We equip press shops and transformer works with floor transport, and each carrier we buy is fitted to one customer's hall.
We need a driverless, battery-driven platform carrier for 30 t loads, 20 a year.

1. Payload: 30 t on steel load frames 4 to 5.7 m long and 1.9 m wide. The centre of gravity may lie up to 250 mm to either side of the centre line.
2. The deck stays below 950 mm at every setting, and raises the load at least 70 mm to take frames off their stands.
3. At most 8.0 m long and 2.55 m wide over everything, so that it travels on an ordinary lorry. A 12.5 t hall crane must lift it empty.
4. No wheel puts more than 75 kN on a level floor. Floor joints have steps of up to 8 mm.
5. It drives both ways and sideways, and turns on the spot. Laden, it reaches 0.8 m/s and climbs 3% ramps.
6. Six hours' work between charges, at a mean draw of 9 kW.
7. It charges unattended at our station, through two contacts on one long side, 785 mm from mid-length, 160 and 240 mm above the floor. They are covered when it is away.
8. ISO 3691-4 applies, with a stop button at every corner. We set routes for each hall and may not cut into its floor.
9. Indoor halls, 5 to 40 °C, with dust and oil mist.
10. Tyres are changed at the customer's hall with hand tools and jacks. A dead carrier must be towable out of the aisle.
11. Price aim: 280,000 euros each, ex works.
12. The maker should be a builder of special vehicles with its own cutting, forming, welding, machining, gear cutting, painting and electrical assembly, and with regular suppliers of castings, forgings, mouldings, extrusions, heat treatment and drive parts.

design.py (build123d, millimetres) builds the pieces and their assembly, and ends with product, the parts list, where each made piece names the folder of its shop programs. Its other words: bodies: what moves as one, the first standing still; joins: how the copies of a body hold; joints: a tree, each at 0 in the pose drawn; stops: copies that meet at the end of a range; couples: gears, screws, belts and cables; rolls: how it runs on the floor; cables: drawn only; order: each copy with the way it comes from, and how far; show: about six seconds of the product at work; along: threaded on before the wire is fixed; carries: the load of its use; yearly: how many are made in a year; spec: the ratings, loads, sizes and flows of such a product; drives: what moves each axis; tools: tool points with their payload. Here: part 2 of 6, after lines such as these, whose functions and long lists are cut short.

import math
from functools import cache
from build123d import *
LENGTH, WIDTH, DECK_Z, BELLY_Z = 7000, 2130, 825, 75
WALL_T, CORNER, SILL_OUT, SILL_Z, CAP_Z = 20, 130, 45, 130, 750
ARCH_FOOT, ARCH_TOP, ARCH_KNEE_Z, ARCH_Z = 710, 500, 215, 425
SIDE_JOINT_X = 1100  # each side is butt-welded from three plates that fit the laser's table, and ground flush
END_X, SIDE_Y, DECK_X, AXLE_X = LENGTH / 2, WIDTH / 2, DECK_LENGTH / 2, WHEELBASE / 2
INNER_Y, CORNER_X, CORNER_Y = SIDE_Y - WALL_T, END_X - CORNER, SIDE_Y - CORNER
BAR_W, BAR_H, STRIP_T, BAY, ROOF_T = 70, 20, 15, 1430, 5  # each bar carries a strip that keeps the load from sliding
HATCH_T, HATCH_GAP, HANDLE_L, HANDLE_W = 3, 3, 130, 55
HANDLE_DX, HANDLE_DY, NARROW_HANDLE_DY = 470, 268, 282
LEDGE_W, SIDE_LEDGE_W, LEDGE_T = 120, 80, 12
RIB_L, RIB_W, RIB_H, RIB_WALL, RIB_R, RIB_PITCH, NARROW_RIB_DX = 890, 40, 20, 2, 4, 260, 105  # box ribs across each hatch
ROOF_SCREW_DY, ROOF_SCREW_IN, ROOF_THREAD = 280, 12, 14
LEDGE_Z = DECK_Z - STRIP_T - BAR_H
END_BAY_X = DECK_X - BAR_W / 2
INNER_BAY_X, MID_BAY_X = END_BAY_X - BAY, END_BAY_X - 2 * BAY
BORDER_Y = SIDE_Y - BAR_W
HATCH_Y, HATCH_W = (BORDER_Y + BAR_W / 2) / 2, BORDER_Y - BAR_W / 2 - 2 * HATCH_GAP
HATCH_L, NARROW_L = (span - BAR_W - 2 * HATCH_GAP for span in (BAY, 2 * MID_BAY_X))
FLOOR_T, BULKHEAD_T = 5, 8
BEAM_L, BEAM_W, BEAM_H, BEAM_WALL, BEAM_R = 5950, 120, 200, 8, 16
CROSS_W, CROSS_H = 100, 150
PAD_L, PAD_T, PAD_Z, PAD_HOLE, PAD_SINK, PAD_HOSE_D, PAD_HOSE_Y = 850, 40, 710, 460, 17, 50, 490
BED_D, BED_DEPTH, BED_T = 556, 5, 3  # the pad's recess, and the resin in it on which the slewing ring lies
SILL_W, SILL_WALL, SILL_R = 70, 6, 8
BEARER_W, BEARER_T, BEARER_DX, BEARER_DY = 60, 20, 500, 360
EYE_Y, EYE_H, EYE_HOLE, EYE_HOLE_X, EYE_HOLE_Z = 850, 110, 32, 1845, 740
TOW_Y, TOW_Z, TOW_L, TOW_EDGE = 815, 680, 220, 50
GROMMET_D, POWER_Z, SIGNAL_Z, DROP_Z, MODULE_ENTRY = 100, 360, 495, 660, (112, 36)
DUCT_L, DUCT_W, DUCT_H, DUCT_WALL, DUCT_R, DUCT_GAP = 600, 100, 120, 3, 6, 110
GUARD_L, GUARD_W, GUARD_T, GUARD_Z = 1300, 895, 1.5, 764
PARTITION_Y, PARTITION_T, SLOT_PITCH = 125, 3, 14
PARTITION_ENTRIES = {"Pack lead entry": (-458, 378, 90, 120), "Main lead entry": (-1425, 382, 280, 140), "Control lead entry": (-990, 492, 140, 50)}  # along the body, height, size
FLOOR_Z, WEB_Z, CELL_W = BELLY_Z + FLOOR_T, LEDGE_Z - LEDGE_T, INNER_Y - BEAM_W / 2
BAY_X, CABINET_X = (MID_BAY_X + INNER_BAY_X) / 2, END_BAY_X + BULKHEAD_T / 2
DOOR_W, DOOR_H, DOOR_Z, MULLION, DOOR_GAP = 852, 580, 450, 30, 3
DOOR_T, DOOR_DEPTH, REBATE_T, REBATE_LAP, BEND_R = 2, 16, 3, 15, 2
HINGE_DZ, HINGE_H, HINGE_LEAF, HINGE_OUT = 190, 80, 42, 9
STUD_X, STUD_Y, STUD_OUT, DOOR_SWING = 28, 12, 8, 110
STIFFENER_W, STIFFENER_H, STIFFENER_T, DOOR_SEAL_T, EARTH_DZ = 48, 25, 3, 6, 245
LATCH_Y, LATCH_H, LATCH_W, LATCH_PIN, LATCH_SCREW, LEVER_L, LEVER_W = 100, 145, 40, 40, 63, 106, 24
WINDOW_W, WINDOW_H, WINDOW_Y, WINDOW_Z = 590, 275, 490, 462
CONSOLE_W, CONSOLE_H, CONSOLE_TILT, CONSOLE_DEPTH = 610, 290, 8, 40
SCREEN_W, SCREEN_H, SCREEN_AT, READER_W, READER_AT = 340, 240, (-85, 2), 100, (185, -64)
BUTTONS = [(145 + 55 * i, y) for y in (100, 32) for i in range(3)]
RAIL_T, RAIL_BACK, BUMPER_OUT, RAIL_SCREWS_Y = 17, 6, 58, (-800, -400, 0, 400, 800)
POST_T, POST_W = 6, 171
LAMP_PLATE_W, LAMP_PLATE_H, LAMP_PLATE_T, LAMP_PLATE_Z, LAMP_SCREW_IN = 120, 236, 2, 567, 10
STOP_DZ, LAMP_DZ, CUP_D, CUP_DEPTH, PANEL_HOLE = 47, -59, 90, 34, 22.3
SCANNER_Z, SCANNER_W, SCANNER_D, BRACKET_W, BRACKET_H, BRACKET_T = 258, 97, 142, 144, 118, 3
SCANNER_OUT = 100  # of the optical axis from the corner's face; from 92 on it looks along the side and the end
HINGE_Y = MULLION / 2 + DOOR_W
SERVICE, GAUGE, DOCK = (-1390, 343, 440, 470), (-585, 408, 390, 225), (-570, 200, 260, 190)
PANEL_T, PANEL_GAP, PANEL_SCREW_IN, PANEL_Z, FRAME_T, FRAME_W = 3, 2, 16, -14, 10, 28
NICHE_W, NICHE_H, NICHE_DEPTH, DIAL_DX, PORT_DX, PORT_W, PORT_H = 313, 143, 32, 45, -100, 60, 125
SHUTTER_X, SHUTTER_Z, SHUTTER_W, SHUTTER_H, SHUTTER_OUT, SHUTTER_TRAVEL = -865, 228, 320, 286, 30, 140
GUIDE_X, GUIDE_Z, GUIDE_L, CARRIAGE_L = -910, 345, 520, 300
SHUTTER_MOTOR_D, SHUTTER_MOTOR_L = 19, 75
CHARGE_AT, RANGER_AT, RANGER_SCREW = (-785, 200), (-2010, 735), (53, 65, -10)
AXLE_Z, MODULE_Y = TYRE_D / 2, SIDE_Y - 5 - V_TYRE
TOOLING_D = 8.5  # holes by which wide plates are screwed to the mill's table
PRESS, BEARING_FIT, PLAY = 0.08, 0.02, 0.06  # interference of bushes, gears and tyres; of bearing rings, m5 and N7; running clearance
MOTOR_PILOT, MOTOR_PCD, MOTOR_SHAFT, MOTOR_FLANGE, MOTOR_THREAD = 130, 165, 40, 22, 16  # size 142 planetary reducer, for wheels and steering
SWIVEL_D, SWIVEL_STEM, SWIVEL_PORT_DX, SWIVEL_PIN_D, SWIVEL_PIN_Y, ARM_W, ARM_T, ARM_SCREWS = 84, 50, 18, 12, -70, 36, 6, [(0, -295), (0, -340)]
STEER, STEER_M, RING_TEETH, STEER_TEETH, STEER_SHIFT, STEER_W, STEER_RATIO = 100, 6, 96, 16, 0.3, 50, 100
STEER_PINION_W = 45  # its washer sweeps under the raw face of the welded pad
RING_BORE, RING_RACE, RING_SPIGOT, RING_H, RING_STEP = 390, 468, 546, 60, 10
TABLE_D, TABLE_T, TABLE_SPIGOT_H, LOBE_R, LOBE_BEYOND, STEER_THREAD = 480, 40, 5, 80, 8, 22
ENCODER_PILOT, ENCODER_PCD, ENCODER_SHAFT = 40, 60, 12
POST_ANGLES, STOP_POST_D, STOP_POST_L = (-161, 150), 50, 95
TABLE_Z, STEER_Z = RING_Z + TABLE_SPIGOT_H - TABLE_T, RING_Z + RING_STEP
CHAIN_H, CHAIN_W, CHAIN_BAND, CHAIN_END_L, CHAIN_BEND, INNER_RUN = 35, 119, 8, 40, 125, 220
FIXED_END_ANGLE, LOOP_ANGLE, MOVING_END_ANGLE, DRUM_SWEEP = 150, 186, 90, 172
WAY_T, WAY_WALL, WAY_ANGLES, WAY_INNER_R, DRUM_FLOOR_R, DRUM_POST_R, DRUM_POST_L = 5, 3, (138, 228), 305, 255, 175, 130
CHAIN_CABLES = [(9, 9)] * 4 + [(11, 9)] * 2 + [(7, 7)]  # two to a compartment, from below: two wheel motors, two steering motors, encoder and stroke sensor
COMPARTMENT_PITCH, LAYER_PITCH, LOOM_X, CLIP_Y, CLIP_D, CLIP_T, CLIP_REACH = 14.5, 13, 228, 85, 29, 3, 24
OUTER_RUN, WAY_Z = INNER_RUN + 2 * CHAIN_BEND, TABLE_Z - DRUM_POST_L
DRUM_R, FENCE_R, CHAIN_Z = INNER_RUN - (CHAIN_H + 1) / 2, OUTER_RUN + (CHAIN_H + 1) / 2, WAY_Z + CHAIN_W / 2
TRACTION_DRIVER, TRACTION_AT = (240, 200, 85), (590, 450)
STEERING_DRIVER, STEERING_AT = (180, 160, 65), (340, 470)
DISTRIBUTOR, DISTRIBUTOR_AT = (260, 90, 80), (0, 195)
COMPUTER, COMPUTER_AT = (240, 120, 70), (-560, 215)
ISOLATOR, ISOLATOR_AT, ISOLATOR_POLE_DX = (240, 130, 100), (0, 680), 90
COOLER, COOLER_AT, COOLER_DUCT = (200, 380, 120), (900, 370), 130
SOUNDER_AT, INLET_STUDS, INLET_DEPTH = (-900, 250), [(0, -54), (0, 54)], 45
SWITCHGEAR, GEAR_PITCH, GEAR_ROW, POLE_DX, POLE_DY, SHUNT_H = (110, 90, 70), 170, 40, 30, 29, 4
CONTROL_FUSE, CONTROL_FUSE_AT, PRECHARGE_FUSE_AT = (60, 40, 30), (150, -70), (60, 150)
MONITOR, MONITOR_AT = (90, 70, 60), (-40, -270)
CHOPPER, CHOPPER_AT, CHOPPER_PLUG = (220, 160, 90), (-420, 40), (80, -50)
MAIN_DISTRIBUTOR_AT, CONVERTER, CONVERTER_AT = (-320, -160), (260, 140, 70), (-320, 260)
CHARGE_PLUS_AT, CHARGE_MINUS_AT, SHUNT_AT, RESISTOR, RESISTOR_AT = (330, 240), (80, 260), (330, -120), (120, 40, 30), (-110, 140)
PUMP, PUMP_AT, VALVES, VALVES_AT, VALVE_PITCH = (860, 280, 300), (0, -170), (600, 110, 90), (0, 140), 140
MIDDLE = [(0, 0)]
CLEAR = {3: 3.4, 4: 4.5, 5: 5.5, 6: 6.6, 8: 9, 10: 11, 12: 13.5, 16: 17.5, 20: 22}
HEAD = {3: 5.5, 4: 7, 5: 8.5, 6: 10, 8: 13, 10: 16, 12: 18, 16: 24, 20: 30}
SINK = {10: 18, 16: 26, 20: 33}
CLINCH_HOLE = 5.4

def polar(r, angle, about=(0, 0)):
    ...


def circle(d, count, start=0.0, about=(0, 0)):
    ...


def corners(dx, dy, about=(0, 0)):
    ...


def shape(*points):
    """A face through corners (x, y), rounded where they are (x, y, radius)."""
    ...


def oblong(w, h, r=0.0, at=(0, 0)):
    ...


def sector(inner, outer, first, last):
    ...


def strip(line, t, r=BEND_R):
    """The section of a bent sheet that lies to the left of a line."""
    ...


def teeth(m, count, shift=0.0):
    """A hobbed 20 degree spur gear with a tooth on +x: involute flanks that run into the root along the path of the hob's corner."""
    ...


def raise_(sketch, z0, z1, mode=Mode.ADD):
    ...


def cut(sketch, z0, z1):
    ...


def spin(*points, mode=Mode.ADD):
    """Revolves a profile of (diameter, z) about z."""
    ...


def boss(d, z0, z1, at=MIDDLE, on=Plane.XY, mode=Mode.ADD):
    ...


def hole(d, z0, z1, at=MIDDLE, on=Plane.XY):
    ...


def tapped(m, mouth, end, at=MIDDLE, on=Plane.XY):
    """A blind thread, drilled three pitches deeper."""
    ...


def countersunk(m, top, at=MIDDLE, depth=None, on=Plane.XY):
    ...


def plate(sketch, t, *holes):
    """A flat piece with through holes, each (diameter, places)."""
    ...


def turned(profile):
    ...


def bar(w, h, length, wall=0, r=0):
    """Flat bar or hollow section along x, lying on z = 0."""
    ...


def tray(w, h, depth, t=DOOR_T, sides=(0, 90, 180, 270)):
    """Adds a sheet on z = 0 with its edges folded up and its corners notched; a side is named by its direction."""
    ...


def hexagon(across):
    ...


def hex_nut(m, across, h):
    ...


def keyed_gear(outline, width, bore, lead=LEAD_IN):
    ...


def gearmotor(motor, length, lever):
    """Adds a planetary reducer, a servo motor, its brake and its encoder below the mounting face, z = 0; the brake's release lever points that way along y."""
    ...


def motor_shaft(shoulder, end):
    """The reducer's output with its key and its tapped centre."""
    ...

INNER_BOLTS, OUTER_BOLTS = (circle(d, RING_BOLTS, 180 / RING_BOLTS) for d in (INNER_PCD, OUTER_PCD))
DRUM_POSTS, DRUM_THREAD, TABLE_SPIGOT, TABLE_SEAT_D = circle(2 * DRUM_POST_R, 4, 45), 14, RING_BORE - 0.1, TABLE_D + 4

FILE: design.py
def make_slewing_ring_outer():
    with BuildPart() as part:
        raise_(teeth(STEER_M, RING_TEETH, -STEER_SHIFT), 0, STEER_W)
        boss(RING_SPIGOT - 0.1, STEER_W, RING_H)
        hole(RING_RACE + 0.1, 0, RING_H)
        hole(RING_RACE + 20.1, 15, 35)
        hole(16, RING_H - 42, RING_H, OUTER_BOLTS)
    return part.part


def make_slewing_ring_inner():
    with BuildPart() as part:
        boss(RING_RACE, 0, RING_H)
        boss(RING_RACE + 20, RING_STEP + 15.05, RING_STEP + 34.95)  # the row of balls
        hole(RING_BORE, 0, RING_H)
        hole(CLEAR[16], 0, RING_H, INNER_BOLTS)
    return part.part


LEVELLING_BOLTS = OUTER_BOLTS[::8]


def make_ring_bed():
    """The frame is too large for the mill, so the ring gets its flat seat from resin. This is laid on the waxed ring, squeezed out as the ring
    is drawn up onto three washers, and cures before the screws are tightened; it then bears 30 MPa."""
    inner, spigot, face = RING_RACE + 4, RING_SPIGOT - 0.1, BED_DEPTH - BED_T
    with BuildPart() as part:
        spin((spigot, 0), (BED_D, 0), (BED_D, BED_DEPTH), (inner, BED_DEPTH), (inner, face), (spigot, face))
        hole(CLEAR[16], face, BED_DEPTH, OUTER_BOLTS)
        hole(30, face, BED_DEPTH, LEVELLING_BOLTS)
    return part.part


STEER_PLUG, STEER_END = (18, -53, -190), STEER_Z + STEER_PINION_W - 1 - TABLE_Z


def make_steering_gearmotor():
    """The drive's rating asks 268 N m and 5.9 kN of its output, 68 from the flange; its peak 425 N m and 9.4 kN."""
    x, y, z = STEER_PLUG
    with BuildPart() as part:
        gearmotor(80, 300, -1)
        raise_(oblong(24, 30, 2, (x, y + 15)), z - 18, z + 18)
    return part.part


def make_steering_output():
    return motor_shaft(STEER_Z - TABLE_Z, STEER_END)


def make_steering_pinion():
    return keyed_gear(teeth(STEER_M, STEER_TEETH, STEER_SHIFT), STEER_PINION_W, MOTOR_SHAFT)


ENCODER_HUB_D, ENCODER_HUB_H, ENCODER_W, ENCODER_PLUG_OUT = 40, 18, 20, 52
ENCODER_Z = TABLE_Z + TABLE_T + 1


def make_encoder():
    with BuildPart() as part:
        boss(ENCODER_PILOT - PLAY, 0, 10)
        boss(80, -110, 0)
        boss(16, -ENCODER_PLUG_OUT, 0, [(0, compartment_z(6) - TABLE_Z)], Plane.YZ)
        hole(ENCODER_SHAFT + 0.1, -30, 10)
        hole(6, -14, 0, circle(ENCODER_PCD, 4, 45))
    return part.part


def make_encoder_shaft():
    foot = ENCODER_Z - TABLE_Z
    with BuildPart() as part:
        boss(ENCODER_SHAFT - 0.02, -29.5, foot + ENCODER_HUB_H + ENCODER_W)
        cut(oblong(2, ENCODER_SHAFT, at=(ENCODER_SHAFT / 2, 0)), foot + 2, foot + ENCODER_HUB_H - 2)
    return part.part


def make_encoder_pinion():
    with BuildPart() as part:
        boss(ENCODER_HUB_D, 0, ENCODER_HUB_H)
        raise_(teeth(STEER_M, STEER_TEETH, STEER_SHIFT), ENCODER_HUB_H, ENCODER_HUB_H + ENCODER_W)
        hole(ENCODER_SHAFT, 0, ENCODER_HUB_H + ENCODER_W)
        hole(6, 0, ENCODER_HUB_D, [(0, ENCODER_HUB_H / 2)], Plane.YZ)
    return part.part


# Cable way
CHAIN_END_HOLES = [(0, -10), (0, 10)]
FIXED_END = Rot(0, 0, FIXED_END_ANGLE) * Pos(OUTER_RUN, -CHAIN_END_L / 2)
MOVING_END = Rot(0, 0, MOVING_END_ANGLE) * Pos(INNER_RUN, -CHAIN_END_L / 2) * Rot(0, 0, 180)
CLIPS = [Pos(LOOM_X, CLIP_Y), Pos(-60, -LOOM_X) * Rot(0, 0, -90), Pos(-LOOM_X, -CLIP_Y) * Rot(0, 0, 180)]
FIXED_END_HOLES, MOVING_END_HOLES = ([tuple((end * Pos(p)).position)[:2] for p in CHAIN_END_HOLES] for end in (FIXED_END, MOVING_END))
CLIP_TAPS = [tuple((clip * Pos(-CLIP_REACH, 0)).position)[:2] for clip in CLIPS]
CROSS_Z = PAD_Z + PAD_T - CROSS_H
WAY_H, FENCE_SWEEP = CROSS_Z - WAY_Z, WAY_ANGLES[1] - FIXED_END_ANGLE


def compartment_z(k):
    return CHAIN_Z + (k - (len(CHAIN_CABLES) - 1) / 2) * COMPARTMENT_PITCH


def rolled_wall(inner, sweep):
    return plate(sector(inner, inner + WAY_WALL, 0, sweep), WAY_H)


def make_cable_drum():
    return rolled_wall(DRUM_R - WAY_WALL, DRUM_SWEEP)


def make_drum_floor():
    """A ring round sleeves and accumulator, wide where the chain lies on it."""
    inner = DRUM_R - WAY_WALL - 1
    with BuildSketch() as sketch:
        Circle(inner + 20)
        Circle(inner, mode=Mode.SUBTRACT)
        add(sector(inner + 10, DRUM_FLOOR_R, MOVING_END_ANGLE - 14, MOVING_END_ANGLE + DRUM_SWEEP + 4))
        with PolarLocations(DRUM_POST_R + 14, len(DRUM_POSTS), 45):
            SlotCenterToCenter(28, 24)
        with Locations(CLIP_TAPS[0]):
            Circle(12)
    return plate(sketch.sketch, WAY_T, (CLEAR[6], DRUM_POSTS + MOVING_END_HOLES), (6, CLIP_TAPS))


def make_drum_post():
    with BuildPart() as part:
        raise_(hexagon(13), 0, DRUM_POST_L)
        boss(6, -10, 0)
        hole(6, DRUM_POST_L - 14, DRUM_POST_L)
    return part.part


def make_cable_floor():
    """It ends short of where the steering gearmotors swing."""
    return plate(sector(WAY_INNER_R, FENCE_R + WAY_WALL + 6, *WAY_ANGLES), WAY_T, (CLEAR[6], FIXED_END_HOLES))


def make_cable_fence():
    return rolled_wall(FENCE_R, FENCE_SWEEP)


def make_chain_end():
    """The chain's end bracket, whose strain relief clamps each cable by itself; the links between two ends are drawn with the cables."""
    with BuildPart() as part:
        raise_(oblong(CHAIN_H, CHAIN_END_L, 2), 0, CHAIN_W)
        for k, cables in enumerate(CHAIN_CABLES):
            for d, way in zip(cables, (1, -1)):
                hole(d, -CHAIN_END_L, CHAIN_END_L, [(way * LAYER_PITCH / 2, compartment_z(k) - WAY_Z)], Plane.XZ)
        hole(6, 0, 10, CHAIN_END_HOLES)
    return part.part


def make_loom_clip():
    """Hangs under z = 0; the loom runs along y."""
    middle = [(0, -CLIP_T - CLIP_D / 2)]
    with BuildPart() as part:
        boss(CLIP_D + 2 * CLIP_T, -8, 8, middle, Plane.XZ)
        raise_(oblong(CLIP_REACH + 8, 16, at=(-CLIP_REACH / 2 - 4, 0)), -CLIP_T, 0)
        hole(CLIP_D, -8, 8, middle, Plane.XZ)
        hole(CLEAR[6], -CLIP_T, 0, [(-CLIP_REACH, 0)])
    return part.part


# Frame
MAIN_BEAM = (BEAM_W, BEAM_H, BEAM_L, BEAM_WALL, BEAM_R)
BEAM_END = (BEAM_W, BEAM_H, END_BAY_X - (BULKHEAD_T + BEAM_L) / 2, BEAM_WALL, BEAM_R)  # spliced beyond the wheels, where the moment is least
CROSS_BEAM = (CROSS_W, CROSS_H, CELL_W, BEAM_WALL, BEAM_R)


def make_main_beam():
    return bar(*MAIN_BEAM)


def make_beam_end():
    return bar(*BEAM_END)


def make_cross_beam():
    return bar(*CROSS_BEAM)


def pad_outline():
    """The steering axis is at the origin, the side wall toward -y; the corners are cut off to drain."""
    x, out, inner = PAD_L / 2, MODULE_Y - INNER_Y, MODULE_Y - BEAM_W / 2
    return shape((80 - x, out), (x - 80, out), (x, out + 80), (x, inner - 80), (x - 80, inner), (80 - x, inner), (-x, inner - 80), (-x, out + 80))


PAD_TOOLING = corners(330, 250) + corners(120, 350)
PAD_HOSE, PAD_THREAD = [(0, PAD_HOSE_Y)], 18


def make_module_pad():
    """With the hatch off, the screws of both rings lie open: the outer ones in the pad, the inner ones in its hole."""
    with BuildPart() as part:
        add(plate(pad_outline(), PAD_T, (PAD_HOLE, MIDDLE), (PAD_HOSE_D, PAD_HOSE), (CLEAR[16], OUTER_BOLTS), (TOOLING_D, PAD_TOOLING)))
        hole(BED_D, 0, BED_DEPTH)
        hole(SINK[16], PAD_T - PAD_SINK, PAD_T, OUTER_BOLTS)
        tapped(8, PAD_T, PAD_T - PAD_THREAD, ARM_SCREWS)
    return part.part


def make_stop_post():
    return turned([(0, 0), (STOP_POST_D, 0), (STOP_POST_D, STOP_POST_L), (0, STOP_POST_L)])


EYE_SPAN = (INNER_BAY_X + BULKHEAD_T / 2, AXLE_X - PAD_L / 2 - CROSS_W)


def make_lifting_eye():
    """A web between the bay bulkhead and the cross beam, for a shackle of 6.5 t; a sling at 45 degrees clears ledge and bar."""
    return plate(oblong(EYE_SPAN[1] - EYE_SPAN[0], EYE_H, at=(sum(EYE_SPAN) / 2 - EYE_HOLE_X, WEB_Z - EYE_H / 2 - EYE_HOLE_Z)), WALL_T, (EYE_HOLE, MIDDLE))


def make_tow_eye():
    """A gusset between the end bulkhead and the side, reached through the open door; a pair draws the laden carrier up a ramp, 28 kN."""
    back, side, inner = TOW_EDGE - TOW_L, INNER_Y - TOW_Y, -TOW_EDGE
    return plate(shape((back, inner), (TOW_EDGE, inner, TOW_EDGE - 5), (TOW_EDGE, side), (back + 15, side), (back, side - 15)), WALL_T, (EYE_HOLE, MIDDLE))


DUCT = (DUCT_W, DUCT_H, DUCT_L, DUCT_WALL, DUCT_R)


def make_duct():
    """Carries cables and hoses through a wheel bay; the hoses leave by the gap between two lengths."""
    return bar(*DUCT)


TRUNK_HOLES = [(0, POWER_Z), (0, SIGNAL_Z)]
DROP_HOLES = [(-MODULE_Y, DROP_Z), (MODULE_Y, DROP_Z)]


def bulkhead(notched):
    """Adds the plate, drawn across the body with y as the height above the floor."""
    raise_(oblong(2 * INNER_Y, WEB_Z - FLOOR_Z, at=(0, (WEB_Z + FLOOR_Z) / 2)), 0, BULKHEAD_T)
    hole(GROMMET_D, 0, BULKHEAD_T, TRUNK_HOLES)
    for z in (FLOOR_Z, WEB_Z) if notched else ():
        cut(oblong(BEAM_W + 0.6, 2 * BEAM_H, 4, (0, z)), 0, BULKHEAD_T)


def make_bay_bulkhead():
    with BuildPart() as part:
        bulkhead(True)
    return part.part


def make_end_bulkhead():
    with BuildPart() as part:
        bulkhead(False)
        for d, at in ((COOLER_DUCT, COOLER_DUCTS), (CLEAR[6], COOLER_SCREWS), (8, BACKPLATE_SCREWS), (PANEL_HOLE, [SOUNDER_AT])):
            hole(d, 0, BULKHEAD_T, at)
        for at in DROP_HOLES:
            cut(oblong(*MODULE_ENTRY, 8, at), 0, BULKHEAD_T)
    return part.part


BELLY_X = (MID_BAY_X, INNER_BAY_X + BULKHEAD_T / 2)


def make_belly_plate():
    return plate(oblong(BELLY_X[1] - BELLY_X[0], 2 * INNER_Y), FLOOR_T, (20, corners(640, 960)))


def make_middle_belly_plate():
    return plate(oblong(2 * MID_BAY_X, 2 * INNER_Y), FLOOR_T, (20, [(0, -960), (0, 960)]))


BEARER_L = 2 * BEARER_DY + 80
BEARER_HOLES = [(-BEARER_DY, 0), (BEARER_DY, 0)]


def make_bearer():
    return plate(oblong(BEARER_L, BEARER_W), BEARER_T, (12, BEARER_HOLES))


def opening(fitting, way=1):
    x, z, w, h = fitting
    return oblong(w, h, 6, (way * x, z))


def side_end():
    """Adds a side plate with its arch; x runs from the middle of the body toward an end, y is the height."""
    foot, top = ARCH_FOOT / 2, ARCH_TOP / 2
    raise_(shape((SIDE_JOINT_X, BELLY_Z), (AXLE_X - foot, BELLY_Z, 10), (AXLE_X - foot, ARCH_KNEE_Z, 20), (AXLE_X - top, ARCH_Z, 20), (AXLE_X + top, ARCH_Z, 20),
                 (AXLE_X + foot, ARCH_KNEE_Z, 20), (AXLE_X + foot, BELLY_Z, 10), (CORNER_X, BELLY_Z), (CORNER_X, LEDGE_Z), (DECK_X, LEDGE_Z), (DECK_X, DECK_Z),
                 (SIDE_JOINT_X, DECK_Z)), 0, WALL_T)


def make_rear_side_plate():
    with BuildPart() as part:
        side_end()
    return part.part


def make_right_side_plate():
    with BuildPart() as part:
        side_end()
        cut(opening(SERVICE, -1), 0, WALL_T)
    return part.part


RANGER_HOLES = corners(*RANGER_SCREW[:2], (0, RANGER_SCREW[2]))
RANGER_TAPS = [(x - RANGER_AT[0], y + RANGER_AT[1]) for x, y in RANGER_HOLES]
STOP_SCREWS_X = (SHUTTER_X + CARRIAGE_L / 2 + HEAD[8] / 2, SHUTTER_X - CARRIAGE_L / 2 - HEAD[8] / 2 - SHUTTER_TRAVEL)
GUIDE_SCREWS_X = (GUIDE_X - 90, GUIDE_X + 90)
CHARGE_HOLES = corners(45, 90)
CHARGE_TAPS = [(x + CHARGE_AT[0], y + CHARGE_AT[1]) for x, y in CHARGE_HOLES] + [(x, GUIDE_Z) for x in GUIDE_SCREWS_X]


def make_left_side_plate():
    with BuildPart() as part:
        side_end()
        cut(opening(SERVICE, -1), 0, WALL_T)
        hole(60, 0, WALL_T, [(-RANGER_AT[0], RANGER_AT[1])])
        hole(6, 0, WALL_T, RANGER_TAPS)
        hole(8, 0, WALL_T, [(-STOP_SCREWS_X[1], GUIDE_Z)])
    return part.part


def side_middle(fitting):
    raise_(oblong(2 * SIDE_JOINT_X, DECK_Z - BELLY_Z, at=(0, (DECK_Z + BELLY_Z) / 2)), 0, WALL_T)
    cut(opening(fitting), 0, WALL_T)


def make_right_middle_plate():
    with BuildPart() as part:
        side_middle(GAUGE)
    return part.part


def make_left_middle_plate():
    with BuildPart() as part:
        side_middle(DOCK)
        cut(oblong(60, 150, 10, CHARGE_AT), 0, WALL_T)
        hole(6, 0, WALL_T, CHARGE_TAPS)
        hole(8, 0, WALL_T, [(STOP_SCREWS_X[0], GUIDE_Z)])
        hole(SHUTTER_MOTOR_D + 0.5, 0, WALL_T, [(GUIDE_X, GUIDE_Z)])
    return part.part


# Flat bars: width, height, length; those along the body are butt-welded from two lengths
CENTRE_LEDGE = (LEDGE_W, LEDGE_T, END_BAY_X + LEDGE_W / 2)
SIDE_LEDGE = (SIDE_LEDGE_W, LEDGE_T, END_BAY_X + LEDGE_W / 2)
CROSS_LEDGE = (LEDGE_W, LEDGE_T, INNER_Y - SIDE_LEDGE_W - LEDGE_W / 2)
CENTRE_BAR = (BAR_W, BAR_H, DECK_X - BAR_W)
BORDER_BAR = (BAR_W - WALL_T, BAR_H, DECK_X)
END_BAR = (BAR_W, BAR_H, 2 * BORDER_Y)
CROSS_BAR = (BAR_W, BAR_H, BORDER_Y - BAR_W / 2)
HATCH_RIB = (RIB_W, RIB_H, RIB_L, RIB_WALL, RIB_R)
STRIPS = {"Centre": CENTRE_BAR, "Border": BORDER_BAR, "End": END_BAR, "Cross": CROSS_BAR}
LEDGE_Y, LEDGE_TAPS = (LEDGE_W + CROSS_LEDGE[2]) / 2, [(way * ROOF_SCREW_DY, ROOF_SCREW_IN - LEDGE_W / 2) for way in (-1, 1)]
ROOF_SCREWS_Y = [way * LEDGE_Y + y for way in (-1, 1) for y, _ in LEDGE_TAPS]


def make_centre_ledge():
    return bar(*CENTRE_LEDGE)


def make_side_ledge():
    return bar(*SIDE_LEDGE)


def make_cross_ledge():
    return bar(*CROSS_LEDGE)


def make_end_ledge():
    return plate(oblong(CROSS_LEDGE[2], LEDGE_W), LEDGE_T, (6, LEDGE_TAPS))


def make_centre_bar():
    return bar(*CENTRE_BAR)


def make_border_bar():
    return bar(*BORDER_BAR)


def make_end_bar():
    return bar(*END_BAR)


def make_cross_bar():
    return bar(*CROSS_BAR)


def deck_strip(kind):
    w, _, length = STRIPS[kind]
    return bar(w, STRIP_T, length)


GUARD_LEDGE_DX = (BAY - BULKHEAD_T - LEDGE_W) / 2
GUARD_SCREWS = corners(GUARD_LEDGE_DX + LEDGE_TAPS[0][1], ROOF_SCREW_DY)


def make_power_guard():
    """Screwed down under the hatch, so that the switchgear is reached only with a tool."""
    return plate(oblong(GUARD_L, GUARD_W, 15), GUARD_T, (CLEAR[6], GUARD_SCREWS))


def make_partition():
    """Shuts the switchgear's cell off from the hoses and the pump, from the belly up to the guard; x runs along the body, y is the height."""
    half, top, ledge = (BAY - BULKHEAD_T) / 2, GUARD_Z - 1, GUARD_Z - LEDGE_T
    side = [(half, FLOOR_Z), (half, ledge), (half - LEDGE_W - 1, ledge), (half - LEDGE_W - 1, top)]
    with BuildPart() as part:
        raise_(shape(*[(x - BAY_X, z) for x, z in side], *[(-x - BAY_X, z) for x, z in side[::-1]]), 0, PARTITION_T)
        for x, z, w, h in PARTITION_ENTRIES.values():
            cut(oblong(w, h, 8, (x, z)), 0, PARTITION_T)
    return part.part


# Hatches
HANDLES, NARROW_HANDLES = corners(HANDLE_DX, HANDLE_DY), [(0, -NARROW_HANDLE_DY), (0, NARROW_HANDLE_DY)]

def make_hatch():
    with BuildPart() as part:
        raise_(oblong(HATCH_L, HATCH_W, 5), 0, HATCH_T)
        for at in HANDLES:
            cut(oblong(HANDLE_W + 0.4, HANDLE_L + 0.4, 8, at), 0, HATCH_T)
    return part.part


def make_narrow_hatch():
    with BuildPart() as part:
        raise_(oblong(NARROW_L, HATCH_W, 5), 0, HATCH_T)
        for at in NARROW_HANDLES:
            cut(oblong(HANDLE_L + 0.4, HANDLE_W + 0.4, 8, at), 0, HATCH_T)
    return part.part


def make_hatch_rib():
    return bar(*HATCH_RIB)


def border(w, h, width, t):
    with BuildPart() as part:
        raise_(oblong(w, h, 5), 0, t)
        cut(oblong(w - 2 * width, h - 2 * width, 3), 0, t)
    return part.part


def make_hatch_handle():
    """A recessed pull with a finger lip that snaps into the hatch; z = 0 is the hatch's top."""
    with BuildPart() as part:
        raise_(oblong(HANDLE_L + 8, HANDLE_W + 8, 12), 0, 1.2)
        raise_(oblong(HANDLE_L, HANDLE_W, 8), -22, 0)
        for way in (-1, 1):
            barb = shape((way * (HANDLE_W / 2 - 1), -HATCH_T), (way * (HANDLE_W / 2 + 0.9), -HATCH_T), (way * (HANDLE_W / 2 - 1), -14))
            extrude(Plane.YZ * barb, 20, both=True)
        cut(oblong(HANDLE_L - 3, HANDLE_W - 3, 6.5), -20.5, -2)
        cut(oblong(HANDLE_L - 3, HANDLE_W - 17, 6.5, (0, -7)), -2, 1.2)
    return part.part


# Cabinets
def make_cabinet_floor():
    back, nose = END_BAY_X - BULKHEAD_T / 2 - END_X, SILL_OUT
    side = [(back, INNER_Y), (-CORNER, INNER_Y), (-CORNER, SIDE_Y), (nose, SIDE_Y, CORNER)]
    return plate(shape(*[(x, -y, *r) for x, y, *r in side], *side[::-1]), FLOOR_T)


SILL_H = SILL_Z - FLOOR_Z
SILL = (SILL_W, SILL_H, 2 * CORNER_Y, SILL_WALL, SILL_R)
RAIL_Z, EDGE_LEAD_Y, EDGE_LEAD_HOLE = (SILL_Z + BELLY_Z) / 2, CORNER_Y - 30, 10


def make_sill():
    with BuildPart() as part:
        add(bar(*SILL))
        hole(EDGE_LEAD_HOLE, -SILL_W, SILL_W, [(EDGE_LEAD_Y, RAIL_Z - FLOOR_Z)], Plane.XZ)
        hole(6, 0, SILL_W, [(y, RAIL_Z - FLOOR_Z) for y in RAIL_SCREWS_Y], Plane.XZ)
    return part.part


def make_lead_bush():
    """Lines the way of the safety edge's lead through the sill."""
    d = EDGE_LEAD_HOLE - 0.2
    return turned([(6.5, -2), (16, -2), (16, 0), (d, 0), (d, SILL_W), (6.5, SILL_W)])


def quadrant(straight):
    with BuildSketch() as sketch:
        with Locations((straight, 0)):
            Circle(CORNER)
            Rectangle(CORNER, CORNER, align=Align.MIN, mode=Mode.INTERSECT)
        if straight:
            Rectangle(straight, CORNER, align=Align.MIN)
    return sketch.sketch


def make_corner_foot():
    return plate(quadrant(SILL_OUT), SILL_H)


def make_corner_cap():
    return plate(quadrant(0), LEDGE_Z - CAP_Z)


DOOR_MIDDLES = [(way * (MULLION + DOOR_W) / 2, DOOR_Z) for way in (-1, 1)]
STUDS = [(STUD_X, -STUD_Y), (STUD_X, STUD_Y)]
WALL_STUDS = [(way * (HINGE_Y + x), DOOR_Z + z + y) for way in (-1, 1) for z in (-HINGE_DZ, HINGE_DZ) for x, y in STUDS]


def make_end_wall():
    with BuildPart() as part:
        raise_(oblong(2 * CORNER_Y, LEDGE_Z - SILL_Z, at=(0, (LEDGE_Z + SILL_Z) / 2)), 0, WALL_T)
        for at in DOOR_MIDDLES:
            cut(oblong(DOOR_W, DOOR_H, 2, at), 0, WALL_T)
        hole(CLEAR[6], 0, WALL_T, WALL_STUDS)
        tapped(6, 0, ROOF_THREAD, [(y, WALL_T / 2) for y in ROOF_SCREWS_Y], Plane.XZ.offset(-LEDGE_Z))
    return part.part


def make_door_rebate():
    with BuildPart() as part:
        raise_(oblong(2 * (HINGE_Y + REBATE_LAP), DOOR_H + 2 * REBATE_LAP, 5, (0, DOOR_Z)), 0, REBATE_T)
        for at in DOOR_MIDDLES:
            cut(oblong(DOOR_W - 2 * REBATE_LAP, DOOR_H - 2 * REBATE_LAP, 5, at), 0, REBATE_T)
    return part.part


ROOF_HOLES = [(x, y) for x in (-WALL_T / 2, END_BAY_X - LEDGE_TAPS[0][1] - END_X) for y in ROOF_SCREWS_Y]


def make_roof():
    back = DECK_X + 0.5 - END_X
    with BuildPart() as part:
        raise_(shape((back, -SIDE_Y), (0, -SIDE_Y, CORNER), (0, SIDE_Y, CORNER), (back, SIDE_Y)), 0, ROOF_T)
        countersunk(6, ROOF_T, ROOF_HOLES)
    return part.part


# Doors are drawn from behind: the outer face is z = 0 and the hinges are toward +x
DOOR_SIZE = (DOOR_W - 2 * DOOR_GAP, DOOR_H - 2 * DOOR_GAP)
LATCH_X = LATCH_Y - DOOR_MIDDLES[1][0]
DOOR_STUDS = [(DOOR_W / 2 - x, z + y) for z in (-HINGE_DZ, HINGE_DZ) for x, y in STUDS]
STIFFENER_HOLES = [(DOOR_W / 2 - x, y) for x, y in STUDS]
LATCH_HOLES = [(0, -LATCH_SCREW), (0, LATCH_SCREW)]


def door():
    """The open corners of the folded edge are welded shut and dressed."""
    tray(*DOOR_SIZE, DOOR_DEPTH)
    hole(CLEAR[6], 0, DOOR_T, DOOR_STUDS)
    hole(CLEAR[4], 0, DOOR_T, [(LATCH_X + x, y) for x, y in LATCH_HOLES])
    cut(oblong(29, 111, 2, (LATCH_X, 0)), 0, DOOR_T)


def make_door():
    with BuildPart() as part:
        door()
    return part.part


def make_door_stiffener():
    """A channel behind each hinge, which carries a push against the hinge's stop into the door."""
    half = STIFFENER_W / 2
    with BuildPart() as part:
        extrude(Plane.YZ * strip([(-half, STIFFENER_H), (-half, 0), (half, 0), (half, STIFFENER_H)], STIFFENER_T, STIFFENER_T), DOOR_W / 2 - REBATE_LAP - 3, both=True)
        hole(CLEAR[6], 0, STIFFENER_T, STIFFENER_HOLES)
    return part.part


def make_display_door():
    with BuildPart() as part:
        door()
        cut(oblong(WINDOW_W, WINDOW_H, 2, (WINDOW_Y - DOOR_MIDDLES[1][0], WINDOW_Z - DOOR_Z)), 0, DOOR_T)
    return part.part


SCREEN_HOLES = corners(SCREEN_W / 2 - 7, SCREEN_H / 2 - 30)
READER_HOLES = [(-35, 0), (35, 0)]
CONSOLE_SCREWS = [(SCREEN_AT[0] + x, SCREEN_AT[1] + y) for x, y in SCREEN_HOLES] + [(READER_AT[0] + x, READER_AT[1] + y) for x, y in READER_HOLES]


def make_console():
    """A sloping pan whose folded edges meet the back of the door."""
    slope, half, zone = math.tan(math.radians(CONSOLE_TILT)), CONSOLE_H / 2, DOOR_T + BEND_R
    with BuildPart() as part:
        tray(CONSOLE_W, CONSOLE_H, 2 * CONSOLE_DEPTH, sides=(0, 180))
        split(bisect_by=Plane((0, 0, CONSOLE_DEPTH), z_dir=(0, -slope, 1)), keep=Keep.BOTTOM)
        tray(CONSOLE_W, CONSOLE_H, CONSOLE_DEPTH + slope * (half - zone), sides=(90,))
        tray(CONSOLE_W, CONSOLE_H, CONSOLE_DEPTH - slope * half, sides=(270,))
        cut(oblong(SCREEN_W - 28, SCREEN_H - 20, 2, SCREEN_AT), 0, DOOR_T)
        hole(PANEL_HOLE, 0, DOOR_T, BUTTONS + [READER_AT])
        hole(CLEAR[4], 0, DOOR_T, CONSOLE_SCREWS)
    return part.part


def make_screen():
    with BuildPart() as part:
        raise_(oblong(SCREEN_W, SCREEN_H, 4), 0, 10)
        raise_(oblong(SCREEN_W - 30, SCREEN_H - 22, 3), -35, 0)
        cut(oblong(SCREEN_W - 20, SCREEN_H - 20, 1), 9.5, 10)
        hole(4, 0, 8, SCREEN_HOLES)
    return part.part


def make_reader():
    with BuildPart() as part:
        raise_(oblong(READER_W, READER_W, 4), 0, 22)
        chamfer(part.faces().sort_by(Axis.Z)[-1].edges(), 2)
        boss(16, -15, 0)
        hole(4, 0, 8, READER_HOLES)
    return part.part


def panel_device(*head):
    """A 22 mm panel device: its head from the panel's face outward, its threaded barrel and its plug."""
    return turned([(0, -38), (16, -38), (16, -18), (22, -18), (22, 0), *head])


def make_button():
    return panel_device((28, 0), (28, 3), (25, 5), (20, 5), (20, 7), (0, 7))


def make_stop_button():
    return panel_device((30, 0), (30, 10), (24, 10), (24, 18), (52, 18), (52, 29, 4), (38, 32), (37, 31), (33, 31), (32, 33), (0, 33))


def make_lamp():
    return panel_device((72, 0), (72, 7, 3), (50, 11), (0, 12))


def make_pressure_gauge():
    with BuildPart() as part:
        add(panel_device((116, 0), (116, 4), (100, 4), (100, 18), (97, 21), (88, 21), (88, 17), (10, 17), (10, 19), (0, 19)))
        boss(6, 4, 6, circle(108, 3, 90))
        for k in range(26):  # a tick for each MPa
            length = 4 if k % 5 else 8
            cut(Rot(0, 0, 225 - 270 * k / 25) * oblong(length, 1, at=(42 - length / 2, 0)), 16.7, 17)
    return part.part


def make_gauge_pointer():
    return plate(shape((-12, -8, 3), (6, -8), (40, -0.8), (40, 0.8), (6, 8), (-12, 8, 3)), 1, (10, MIDDLE))


def make_range_sensor():
    return panel_device((76, 0), (74, 3), (30, 5), (26, 2), (0, 2))


def make_sounder():
    """It speaks into the wheel bay, and is heard through the arches and under the body."""
    return panel_device((100, 0), (100, 50, 4), (84, 50), (30, 20), (20, 40), (0, 42))


def make_panel_nut():
    return hex_nut(22, 27, 5)


def hinge_leaf(way, through):
    """Adds a leaf on z = 0 with two studs that pass through a plate; the pin lies along y."""
    raise_(oblong(HINGE_LEAF - 10, HINGE_H, 2, (way * (HINGE_LEAF + 10) / 2, 0)), 0, 6)
    boss(6, -through - STUD_OUT, 0, [(way * x, y) for x, y in STUDS])


def knuckle(way, y0, y1):
    boss(2 * HINGE_OUT - 1, -y1, -y0, [(0, HINGE_OUT)], Plane.XZ)
    raise_(oblong(12, y1 - y0, at=(way * 6, (y0 + y1) / 2)), 0.5, 6)


def make_hinge_frame_leaf():
    with BuildPart() as part:
        hinge_leaf(1, WALL_T)
        knuckle(1, -HINGE_H / 2, -15)
        knuckle(1, 15, HINGE_H / 2)
        boss(8, -15, 15, [(0, HINGE_OUT)], Plane.XZ)
        opened = Pos(0, HINGE_OUT) * Rot(0, 0, -DOOR_SWING) * Pos(0, -HINGE_OUT)
        toe, heel = ((opened * Pos(x, 6)).position for x in (-12.5, -9.5))
        extrude(Plane.XZ * shape((10, 6), (16, 6), (toe.X, toe.Y), (heel.X, heel.Y), (6, HINGE_OUT + 7.5), (10, HINGE_OUT + 3)), 12, both=True)  # the stop
    return part.part


def make_hinge_door_leaf():
    with BuildPart() as part:
        hinge_leaf(-1, DOOR_T + STIFFENER_T)
        knuckle(-1, -14.9, 14.9)
        hole(8.1, -15, 15, [(0, HINGE_OUT)], Plane.XZ)
    return part.part


def make_latch():
    with BuildPart() as part:
        raise_(oblong(LATCH_W, LATCH_H, 5), 0, 8)
        chamfer(part.faces().sort_by(Axis.Z)[-1].edges(), 1.5)
        raise_(oblong(28, 110, 3), -WALL_T - REBATE_T + 0.2, 0)
        cut(oblong(26, 76, 3, (0, -16)), 7, 8)
        hole(14.1, -30, 8, [(0, LATCH_PIN)])
        hole(20.1, 4, 8, [(0, LATCH_PIN)])
        hole(4, 0, 7, LATCH_HOLES)
    return part.part


TONGUE_T = 4
TONGUE_Z = -WALL_T - REBATE_T - TONGUE_T


def make_latch_barrel():
    """With its lever, drawn just clear of the plate into which it folds."""
    back = TONGUE_Z + TONGUE_T
    with BuildPart() as part:
        spin((0, back), (14, back), (14, 4.1), (20, 4.1), (20, 14), (18, 15), (0, 15))
        raise_(oblong(LEVER_W, LEVER_L, 8, (0, (LEVER_W - LEVER_L) / 2)), 8.2, 13)
        raise_(oblong(7, 7), TONGUE_Z + 0.2, back)
        cut(oblong(2.5, 12), 12, 15)
        hole(10, 11.5, 13, [(0, LEVER_W + 2 - LEVER_L)])
        hole(5, TONGUE_Z, TONGUE_Z + 12)
    return part.part


def make_latch_tongue():
    """Its ramped edges draw the door onto its seal."""
    with BuildPart() as part:
        raise_(oblong(LATCH_Y, 20, 4, (12 - LATCH_Y / 2, 0)), 0, TONGUE_T)
        cut(oblong(7.05, 7.05), 0, TONGUE_T)
        for way in (-1, 1):
            ramp = shape((way * 2, TONGUE_T), (way * 10, TONGUE_T), (way * 10, 1))
            extrude(Plane.YZ.offset(-20) * ramp, LATCH_Y, dir=(-1, 0, 0), mode=Mode.SUBTRACT)
    return part.part


def rail_section():
    """An aluminium C rail: height across, depth outward."""
    half = (SILL_Z - BELLY_Z) / 2
    side = [(half, 0), (half, RAIL_T), (half - 10, RAIL_T), (half - 10, RAIL_T - 3), (half - 4, RAIL_T - 3), (half - 4, RAIL_BACK)]
    return side + [(-x, y) for x, y in side[::-1]]


def make_bumper_rail():
    """The safety edge's lead leaves its trailing end, and runs into an open slot in the last 30 of the way."""
    with BuildPart() as part:
        extrude(Plane.YZ * shape(*rail_section()), CORNER_Y, both=True)
        countersunk(6, RAIL_BACK, [(y, 0) for y in RAIL_SCREWS_Y])
        with BuildSketch():
            SlotCenterPoint((CORNER_Y, 0), (EDGE_LEAD_Y, 0), EDGE_LEAD_HOLE)
        extrude(amount=RAIL_BACK, mode=Mode.SUBTRACT)
    return part.part


def make_safety_edge():
    half, nose = (SILL_Z - BELLY_Z) / 2, RAIL_T + BUMPER_OUT
    side = [(half - 4, RAIL_BACK + 1), (half - 4, RAIL_T - 3), (half - 10, RAIL_T - 3), (half - 10, RAIL_T), (half, RAIL_T), (half, nose, half - 1)]
    with BuildPart() as part:
        extrude(Plane.YZ * shape(*side, *[(-x, *rest) for x, *rest in side[::-1]]), CORNER_Y, both=True)
        extrude(Plane.YZ * oblong(2 * half - 10, BUMPER_OUT - 12, 20, (0, RAIL_T + BUMPER_OUT / 2 + 1)), CORNER_Y - 5, both=True, mode=Mode.SUBTRACT)
    return part.part


# Corners are drawn with y as the height above the floor
LAMP_HOLES = corners(LAMP_PLATE_W / 2 - LAMP_SCREW_IN, LAMP_PLATE_H / 2 - LAMP_SCREW_IN)
LAMP_TAPS = [(x, LAMP_PLATE_Z + y) for x, y in LAMP_HOLES]
BRACKET_Z = SCANNER_Z + 6
BRACKET_HOLES = [(way * (BRACKET_W / 2 - 10), y) for way in (-1, 1) for y in (16, 33, 94)]
BRACKET_TAPS = [(x, BRACKET_Z + y) for x, y in BRACKET_HOLES]
SCANNER_HOLES = [(-30, 25), (30, 25)]
LAMP_SEAT = (LAMP_PLATE_W + 3, LAMP_PLATE_H + 3, 8, (0, LAMP_PLATE_Z))
LEAD_HOLE_D, LEAD_HOLE_Z = 14, SILL_Z + 20


def corner_plate():
    raise_(oblong(POST_W, CAP_Z - SILL_Z, at=(0, (CAP_Z + SILL_Z) / 2)), 0, POST_T)
    cut(oblong(LAMP_PLATE_W - 20, LAMP_PLATE_H - 40, 10, (0, LAMP_PLATE_Z)), 0, POST_T)
    cut(oblong(*LAMP_SEAT), POST_T - LAMP_PLATE_T, POST_T)
    hole(4, 0, POST_T, LAMP_TAPS)


def make_scanner_corner():
    with BuildPart() as part:
        corner_plate()
        hole(5, 0, POST_T, BRACKET_TAPS)
        cut(oblong(80, 30, 10, (0, BRACKET_Z + SCANNER_HOLES[0][1])), 0, POST_T)
    return part.part


def make_antenna_corner():
    with BuildPart() as part:
        corner_plate()
        hole(LEAD_HOLE_D, 0, POST_T, [(0, LEAD_HOLE_Z)])
    return part.part


def make_lamp_plate():
    return plate(oblong(LAMP_PLATE_W, LAMP_PLATE_H, 7), LAMP_PLATE_T, (CUP_D - 4, [(0, STOP_DZ)]), (PANEL_HOLE, [(0, LAMP_DZ)]), (CLEAR[4], LAMP_HOLES))


def stop_cup_profile():
    return [(PANEL_HOLE, 0), (CUP_D, 0), (CUP_D, CUP_DEPTH), (CUP_D - 5, CUP_DEPTH), (CUP_D - 5, 3), (PANEL_HOLE, 3)]


def make_stop_cup():
    return turned(stop_cup_profile())


def make_scanner_bracket():
    """A back plate with a hood folded over the scanner and a lip folded down from it."""
    hood, reach = SCANNER_W + 1, SCANNER_D + 2 * BRACKET_T + 1
    with BuildPart() as part:
        raise_(oblong(BRACKET_W, BRACKET_H - 2, 4, (0, BRACKET_H / 2 - 1)), 0, BRACKET_T)
        cut(oblong(hood + 8, 24, 1.5, (0, BRACKET_H)), 0, BRACKET_T)
        extrude(Plane.YZ * strip([(BRACKET_H - 20, 0), (BRACKET_H, 0), (BRACKET_H, reach), (BRACKET_H - 18, reach)], BRACKET_T, BRACKET_T), hood / 2, both=True)
        hole(CLEAR[5], 0, BRACKET_T, BRACKET_HOLES + SCANNER_HOLES)
        cut(oblong(36, 18, 8, (0, SCANNER_HOLES[0][1])), 0, BRACKET_T)
    return part.part


SCANNER_BASE_H, SCANNER_WINDOW_H, SCANNER_PLUG_DX, SCANNER_PLUG_Y = 56, 58, 9, BRACKET_Z - SCANNER_Z + SCANNER_HOLES[0][1]


def make_scanner():
    """The housing of the safety laser scanner; its back is on z = 0 and its foot on y = 0. Its rear rises in the 90 degrees that it doesn't scan."""
    axis = SCANNER_OUT - BRACKET_T
    rear = axis - SCANNER_W / 2 - 2
    with BuildPart() as part:
        extrude(Plane.XZ * oblong(SCANNER_W, SCANNER_D, 4, (0, SCANNER_D / 2)), -SCANNER_BASE_H)
        extrude(Plane.XZ * oblong(SCANNER_W, rear, 4, (0, rear / 2)), -SCANNER_BASE_H - SCANNER_WINDOW_H)
        boss(8, -SCANNER_BASE_H, -SCANNER_BASE_H - 4, corners(39, 37, (0, axis)), Plane.XZ)
        cut(oblong(40, 22, 2, (-17, 14)), SCANNER_D - 1, SCANNER_D)
        boss(13, -12, 0, [(way * SCANNER_PLUG_DX, SCANNER_PLUG_Y) for way in (-1, 1)])
        hole(5, 0, 10, [(x, SCANNER_PLUG_Y) for x, y in SCANNER_HOLES])
    return part.part


def make_scanner_window():
    return turned([(0, 0), (84, 0), (84, 4), (68, 4), (48, SCANNER_WINDOW_H), (0, SCANNER_WINDOW_H)])


def make_whip_antenna():
    return turned([(0, 0), (36, 0), (36, 8), (12, 28), (10, 55), (5, 58), (4, 155), (0, 156)])


def make_stub_antenna():
    return turned([(0, 0), (40, 0), (40, 10), (18, 18), (18, 32, 5), (0, 34)])


# Side fittings
def panel_holes(fitting):
    return corners(fitting[2] / 2 - PANEL_SCREW_IN, fitting[3] / 2 - PANEL_SCREW_IN)


def panel_frame(fitting):
    w, h = fitting[2:]
    with BuildPart() as part:
        add(plate(oblong(w - 0.4, h, 6), FRAME_T, (8, panel_holes(fitting))))
        cut(oblong(w - 2 * FRAME_W, h - 2 * FRAME_W, 6), 0, FRAME_T)
    return part.part


def panel(fitting, *holes):
    return plate(oblong(fitting[2] - 2 * PANEL_GAP, fitting[3] - 2 * PANEL_GAP, 6), PANEL_T, (CLEAR[8], panel_holes(fitting)), *holes)


def make_service_frame():
    return panel_frame(SERVICE)


def make_gauge_frame():
    return panel_frame(GAUGE)


def make_dock_frame():
    return panel_frame(DOCK)


def make_service_panel():
    return panel(SERVICE)


def make_gauge_panel():
    with BuildPart() as part:
        add(panel(GAUGE))
        cut(oblong(NICHE_W, NICHE_H, 1), 0, PANEL_T)
    return part.part


PORT_HOLES = corners(PORT_W / 2 - 9, PORT_H / 2 - 9)
PORT_NUTS = [(PORT_DX + x, y) for x, y in PORT_HOLES]


def make_gauge_niche():
    with BuildPart() as part:
        tray(NICHE_W + 2 * DOOR_T, NICHE_H + 2 * DOOR_T, NICHE_DEPTH)
        hole(PANEL_HOLE, 0, DOOR_T, [(DIAL_DX, 0)])
        cut(oblong(PORT_W - 24, PORT_H - 40, 5, (PORT_DX, 0)), 0, DOOR_T)
        hole(CLINCH_HOLE, 0, DOOR_T, PORT_NUTS)
    return part.part


def make_port_cover():
    return plate(oblong(PORT_W, PORT_H, 3), PANEL_T, (CLEAR[4], PORT_HOLES))


def make_service_inlet():
    """Its mouth lies behind the port cover; z = 0 is the face that lies on its studs' collars."""
    with BuildPart() as part:
        raise_(oblong(24, 2 * INLET_STUDS[1][1] + 16, 6), -EAR_T, 0)
        raise_(oblong(PORT_W - 26, PORT_H - 45, 5), -INLET_DEPTH, 5.5)
        hole(24, -25, 5.5, [(0, -18), (0, 18)])
        boss(8, -25, 0, [(0, -18), (0, 18)])
        hole(CLEAR[6], -EAR_T, 0, INLET_STUDS)
    return part.part


LINK_X, LINK_HOLES = 65, [(0, -25), (0, 25)]


def make_dock_panel():
    return panel(DOCK, (20, [(LINK_X, 0)]), (CLEAR[4], [(LINK_X + x, y) for x, y in LINK_HOLES]))


MARKER_X, MARKER_H = -35, 100


def make_dock_marker():
    """A V by which the charging station's scanner checks where the carrier has stopped."""
    with BuildPart() as part:
        extrude(Plane.XZ * strip([(-65, 0), (0, 0), polar(65, 45)], DOOR_T), MARKER_H / 2, both=True)
    return part.part


def make_dock_link():
    with BuildPart() as part:
        raise_(oblong(42, 75, 4), 0, 20)
        boss(15, -18, 0)
        hole(4, 0, 8, LINK_HOLES)
    return part.part


def make_ranger_plate():
    return plate(oblong(2 * RANGER_SCREW[0] + 20, 2 * RANGER_SCREW[1] + 20, 6, (0, RANGER_SCREW[2])), DOOR_T, (PANEL_HOLE, MIDDLE), (CLEAR[6], RANGER_HOLES))


CONTACTS = [(0, -40), (0, 40)]


def make_charge_plate():
    with BuildPart() as part:
        raise_(oblong(116, 206, 6), 0, 8)
        raise_(oblong(56, 146, 10), -WALL_T - 4, 0)
        for y in (-73, 0, 73):  # insulating ribs keep a pushed shutter off the contacts
            raise_(oblong(100, 8, 3, (0, y)), 8, 13)
        countersunk(6, 8, CHARGE_HOLES)
        hole(16, -WALL_T - 4, 8, CONTACTS)
    return part.part


def make_charge_contact():
    with BuildPart() as part:
        raise_(oblong(100, 50, 4), 0, 3)
        boss(16, -WALL_T - 30, 0)
    return part.part


GUIDE_T, GUIDE_W = 14, 20
SHUTTER_HOLES, END_SWITCHES = [(-120, 0), (120, 0)], ((195, -1), (225, 1))  # along the guide, and below or above it


def make_shutter_guide():
    """Its gearmotor stands through the wall; the pinion and the carriage's rack with its two switch cams are not drawn."""
    half = GUIDE_W / 2
    side = [(half, 0), (half, 4), (half - 3, 6), (half - 3, 9), (half, 11), (half, GUIDE_T)]
    with BuildPart() as part:
        extrude(Plane.YZ * shape(*side, *[(-x, y) for x, y in side[::-1]]), GUIDE_L / 2, both=True)
        boss(SHUTTER_MOTOR_D, -SHUTTER_MOTOR_L, 0)
        for x, way in END_SWITCHES:
            raise_(oblong(24, 30, 2, (x, way * 17)), 0, 4)
            raise_(oblong(24, 14, 2, (x, way * 25)), 0, 12)
        hole(CLEAR[8], 0, GUIDE_T, [(GUIDE_X - x, 0) for x in STOP_SCREWS_X])
        countersunk(6, GUIDE_T - 0.5, [(GUIDE_X - x, 0) for x in GUIDE_SCREWS_X], GUIDE_T)
        hole(2.24 * 6, GUIDE_T - 0.5, GUIDE_T, [(GUIDE_X - x, 0) for x in GUIDE_SCREWS_X])
    return part.part


def make_shutter_carriage():
    half, top = GUIDE_W / 2 + 0.05, SHUTTER_OUT - DOOR_T
    side = [(half, GUIDE_T + 0.05), (half, 10.97), (half - 3, 8.97), (half - 3, 6.03), (17, 6.03), (17, top)]
    with BuildPart() as part:
        extrude(Plane.YZ * shape(*side, *[(-x, y) for x, y in side[::-1]]), CARRIAGE_L / 2, both=True)
        hole(5, top - 10, top, SHUTTER_HOLES)
    return part.part


def make_shutter():
    """Drawn from behind; the side flanges stop below the guide."""
    depth, zone, short = 16, DOOR_T + BEND_R, SHUTTER_H - 52
    with BuildPart() as part:
        tray(SHUTTER_W, SHUTTER_H, depth, sides=(90,))
        add(Pos(0, (short - SHUTTER_H) / 2) * shutter_sides(short, depth))
        hole(CLEAR[5], 0, DOOR_T, [(x, GUIDE_Z - SHUTTER_Z) for x, y in SHUTTER_HOLES])
    return part.part


def shutter_sides(height, depth):
    with BuildPart() as part:
        tray(SHUTTER_W, height, depth, sides=(0, 180))
    return part.part


# Electrics and hydraulics
EAR, EAR_T = 16, 3


def ears(case, about=(0, 0)):
    return corners(case[0] / 2 + EAR / 2, case[1] / 2 - 10, about)


def enclosure(case, fins=0):
    """Adds a case on z = 0 with a screw flange at each side."""
    w, h, depth = case
    raise_(oblong(w + 2 * EAR, h, 3), 0, EAR_T)
    raise_(oblong(w, h, 4), 0, depth)
    hole(CLEAR[5], 0, EAR_T, ears(case))
    for k in range(fins):
        cut(oblong(7, h / 2, at=((k - (fins - 1) / 2) * 14, h / 4)), depth - 15, depth)


def cased(case, fins=0, plugs=()):
    """A bought unit; each plug strip is width, height and place on its front."""
    with BuildPart() as part:
        enclosure(case, fins)
        for w, h, *at in plugs:
            raise_(oblong(w, h, 2, tuple(at)), case[2], case[2] + PLUG_H)
    return part.part


PLUG_H = 10


def driver(case):
    """Motor and sensor plugs on top, the supply below, the bus and brake supply in front."""
    w, h, depth = case
    with BuildPart() as part:
        add(cased(case, int(w / 16), [(40, 20, 0, 25 - h / 2)]))
        for way in (-1, 1):
            raise_(oblong(w - 40, PLUG_H, at=(0, way * (h + PLUG_H) / 2)), 10, 50)
    return part.part


def make_traction_driver():
    return driver(TRACTION_DRIVER)


def make_steering_driver():
    return driver(STEERING_DRIVER)


def make_distributor():
    return cased(DISTRIBUTOR, plugs=[(DISTRIBUTOR[0] - 10, 50, 0, 0)])


def make_computer():
    return cased(COMPUTER, 15, [(COMPUTER[0] - 20, 24, 0, -30)])


def make_converter():
    return cased(CONVERTER, 16, [(CONVERTER[0] - 20, 30, 0, -35)])


def make_resistor():
    return cased(RESISTOR, plugs=[(14, 14, x, 0) for x in (-45, 45)])


def make_brake_chopper():
    return cased(CHOPPER, 13, [(50, 30, *CHOPPER_PLUG)])


def make_control_fuse():
    return cased(CONTROL_FUSE, plugs=[(14, 14, x, 0) for x in (-20, 20)])


def make_pole_cap():
    return turned([(HEAD[8] - 0.4, 0), (25, 0), (25, 12, 3), (0, 12), (0, 8), (HEAD[8] - 0.4, 8)])


def switchgear(*top):
    """A fuse holder, contactor or shunt with two M8 poles and what stands between them."""
    depth = SWITCHGEAR[2]
    with BuildPart() as part:
        enclosure(SWITCHGEAR)
        for x in (-POLE_DX, POLE_DX):
            raise_(oblong(30, 86, 3, (x, 0)), depth, depth + PLUG_H)
        hole(8, depth - 8, depth + PLUG_H, [(-POLE_DX, 0), (POLE_DX, 0)])
        raise_(oblong(*top[:2], 3), depth, depth + top[2])
    return part.part


def make_fuse():
    return switchgear(22, 50, 25)


def make_isolator():
    """Its cables enter from below; only its handle stands outside the case."""
    depth, handle = ISOLATOR[2], (-75, 0)
    with BuildPart() as part:
        enclosure(ISOLATOR)
        boss(70, depth, depth + 12, [handle])
        raise_(oblong(22, 110, 8, handle), depth + 12, depth + 50)
    return part.part


def make_insulation_monitor():
    return cased(MONITOR, plugs=[(MONITOR[0] - 10, 20, 0, 0)])


def make_contactor():
    return switchgear(20, 24, PLUG_H)


def make_shunt():
    return switchgear(24, 40, SHUNT_H)


LINK_T, LINK_W, LINK_SPAN = 8, 30, GEAR_PITCH - 2 * POLE_DX


def make_bus_link():
    return plate(oblong(LINK_SPAN + 26, LINK_W, 4), LINK_T, (CLEAR[8], [(-LINK_SPAN / 2, 0), (LINK_SPAN / 2, 0)]))


TRAY_HOLES = corners(BEARER_DX, BEARER_DY)
GEAR_PLACES = MAIN_FUSE_AT, CHARGE_FUSE_AT, FIRST_AT, SECOND_AT = [(375 - k * GEAR_PITCH, GEAR_ROW) for k in range(4)]  # two fuses, two contactors
CONTACTOR_PLACES = [FIRST_AT, SECOND_AT, CHARGE_PLUS_AT, CHARGE_MINUS_AT]
FREE_POLES = [(x + way * POLE_DX, y) for x, y in (MAIN_FUSE_AT, CHARGE_PLUS_AT, CHARGE_MINUS_AT, SHUNT_AT) for way in (-1, 1)]
FREE_POLES += [(CHARGE_FUSE_AT[0] + POLE_DX, GEAR_ROW), (SECOND_AT[0] - POLE_DX, GEAR_ROW)]
POWER_TAPS = [p for at in GEAR_PLACES + [CHARGE_PLUS_AT, CHARGE_MINUS_AT, SHUNT_AT] for p in ears(SWITCHGEAR, at)[::3]]
POWER_TAPS += ears(DISTRIBUTOR, MAIN_DISTRIBUTOR_AT) + ears(CONVERTER, CONVERTER_AT) + ears(CHOPPER, CHOPPER_AT)
POWER_TAPS += [p for unit in ((RESISTOR, RESISTOR_AT), (CONTROL_FUSE, CONTROL_FUSE_AT), (CONTROL_FUSE, PRECHARGE_FUSE_AT), (MONITOR, MONITOR_AT)) for p in ears(*unit)[::3]]
PUMP_FEET, VALVE_FEET = corners(PUMP[0] / 2 - 60, PUMP[1] / 2 + 15), corners(VALVES[0] / 2 + 15, 30)
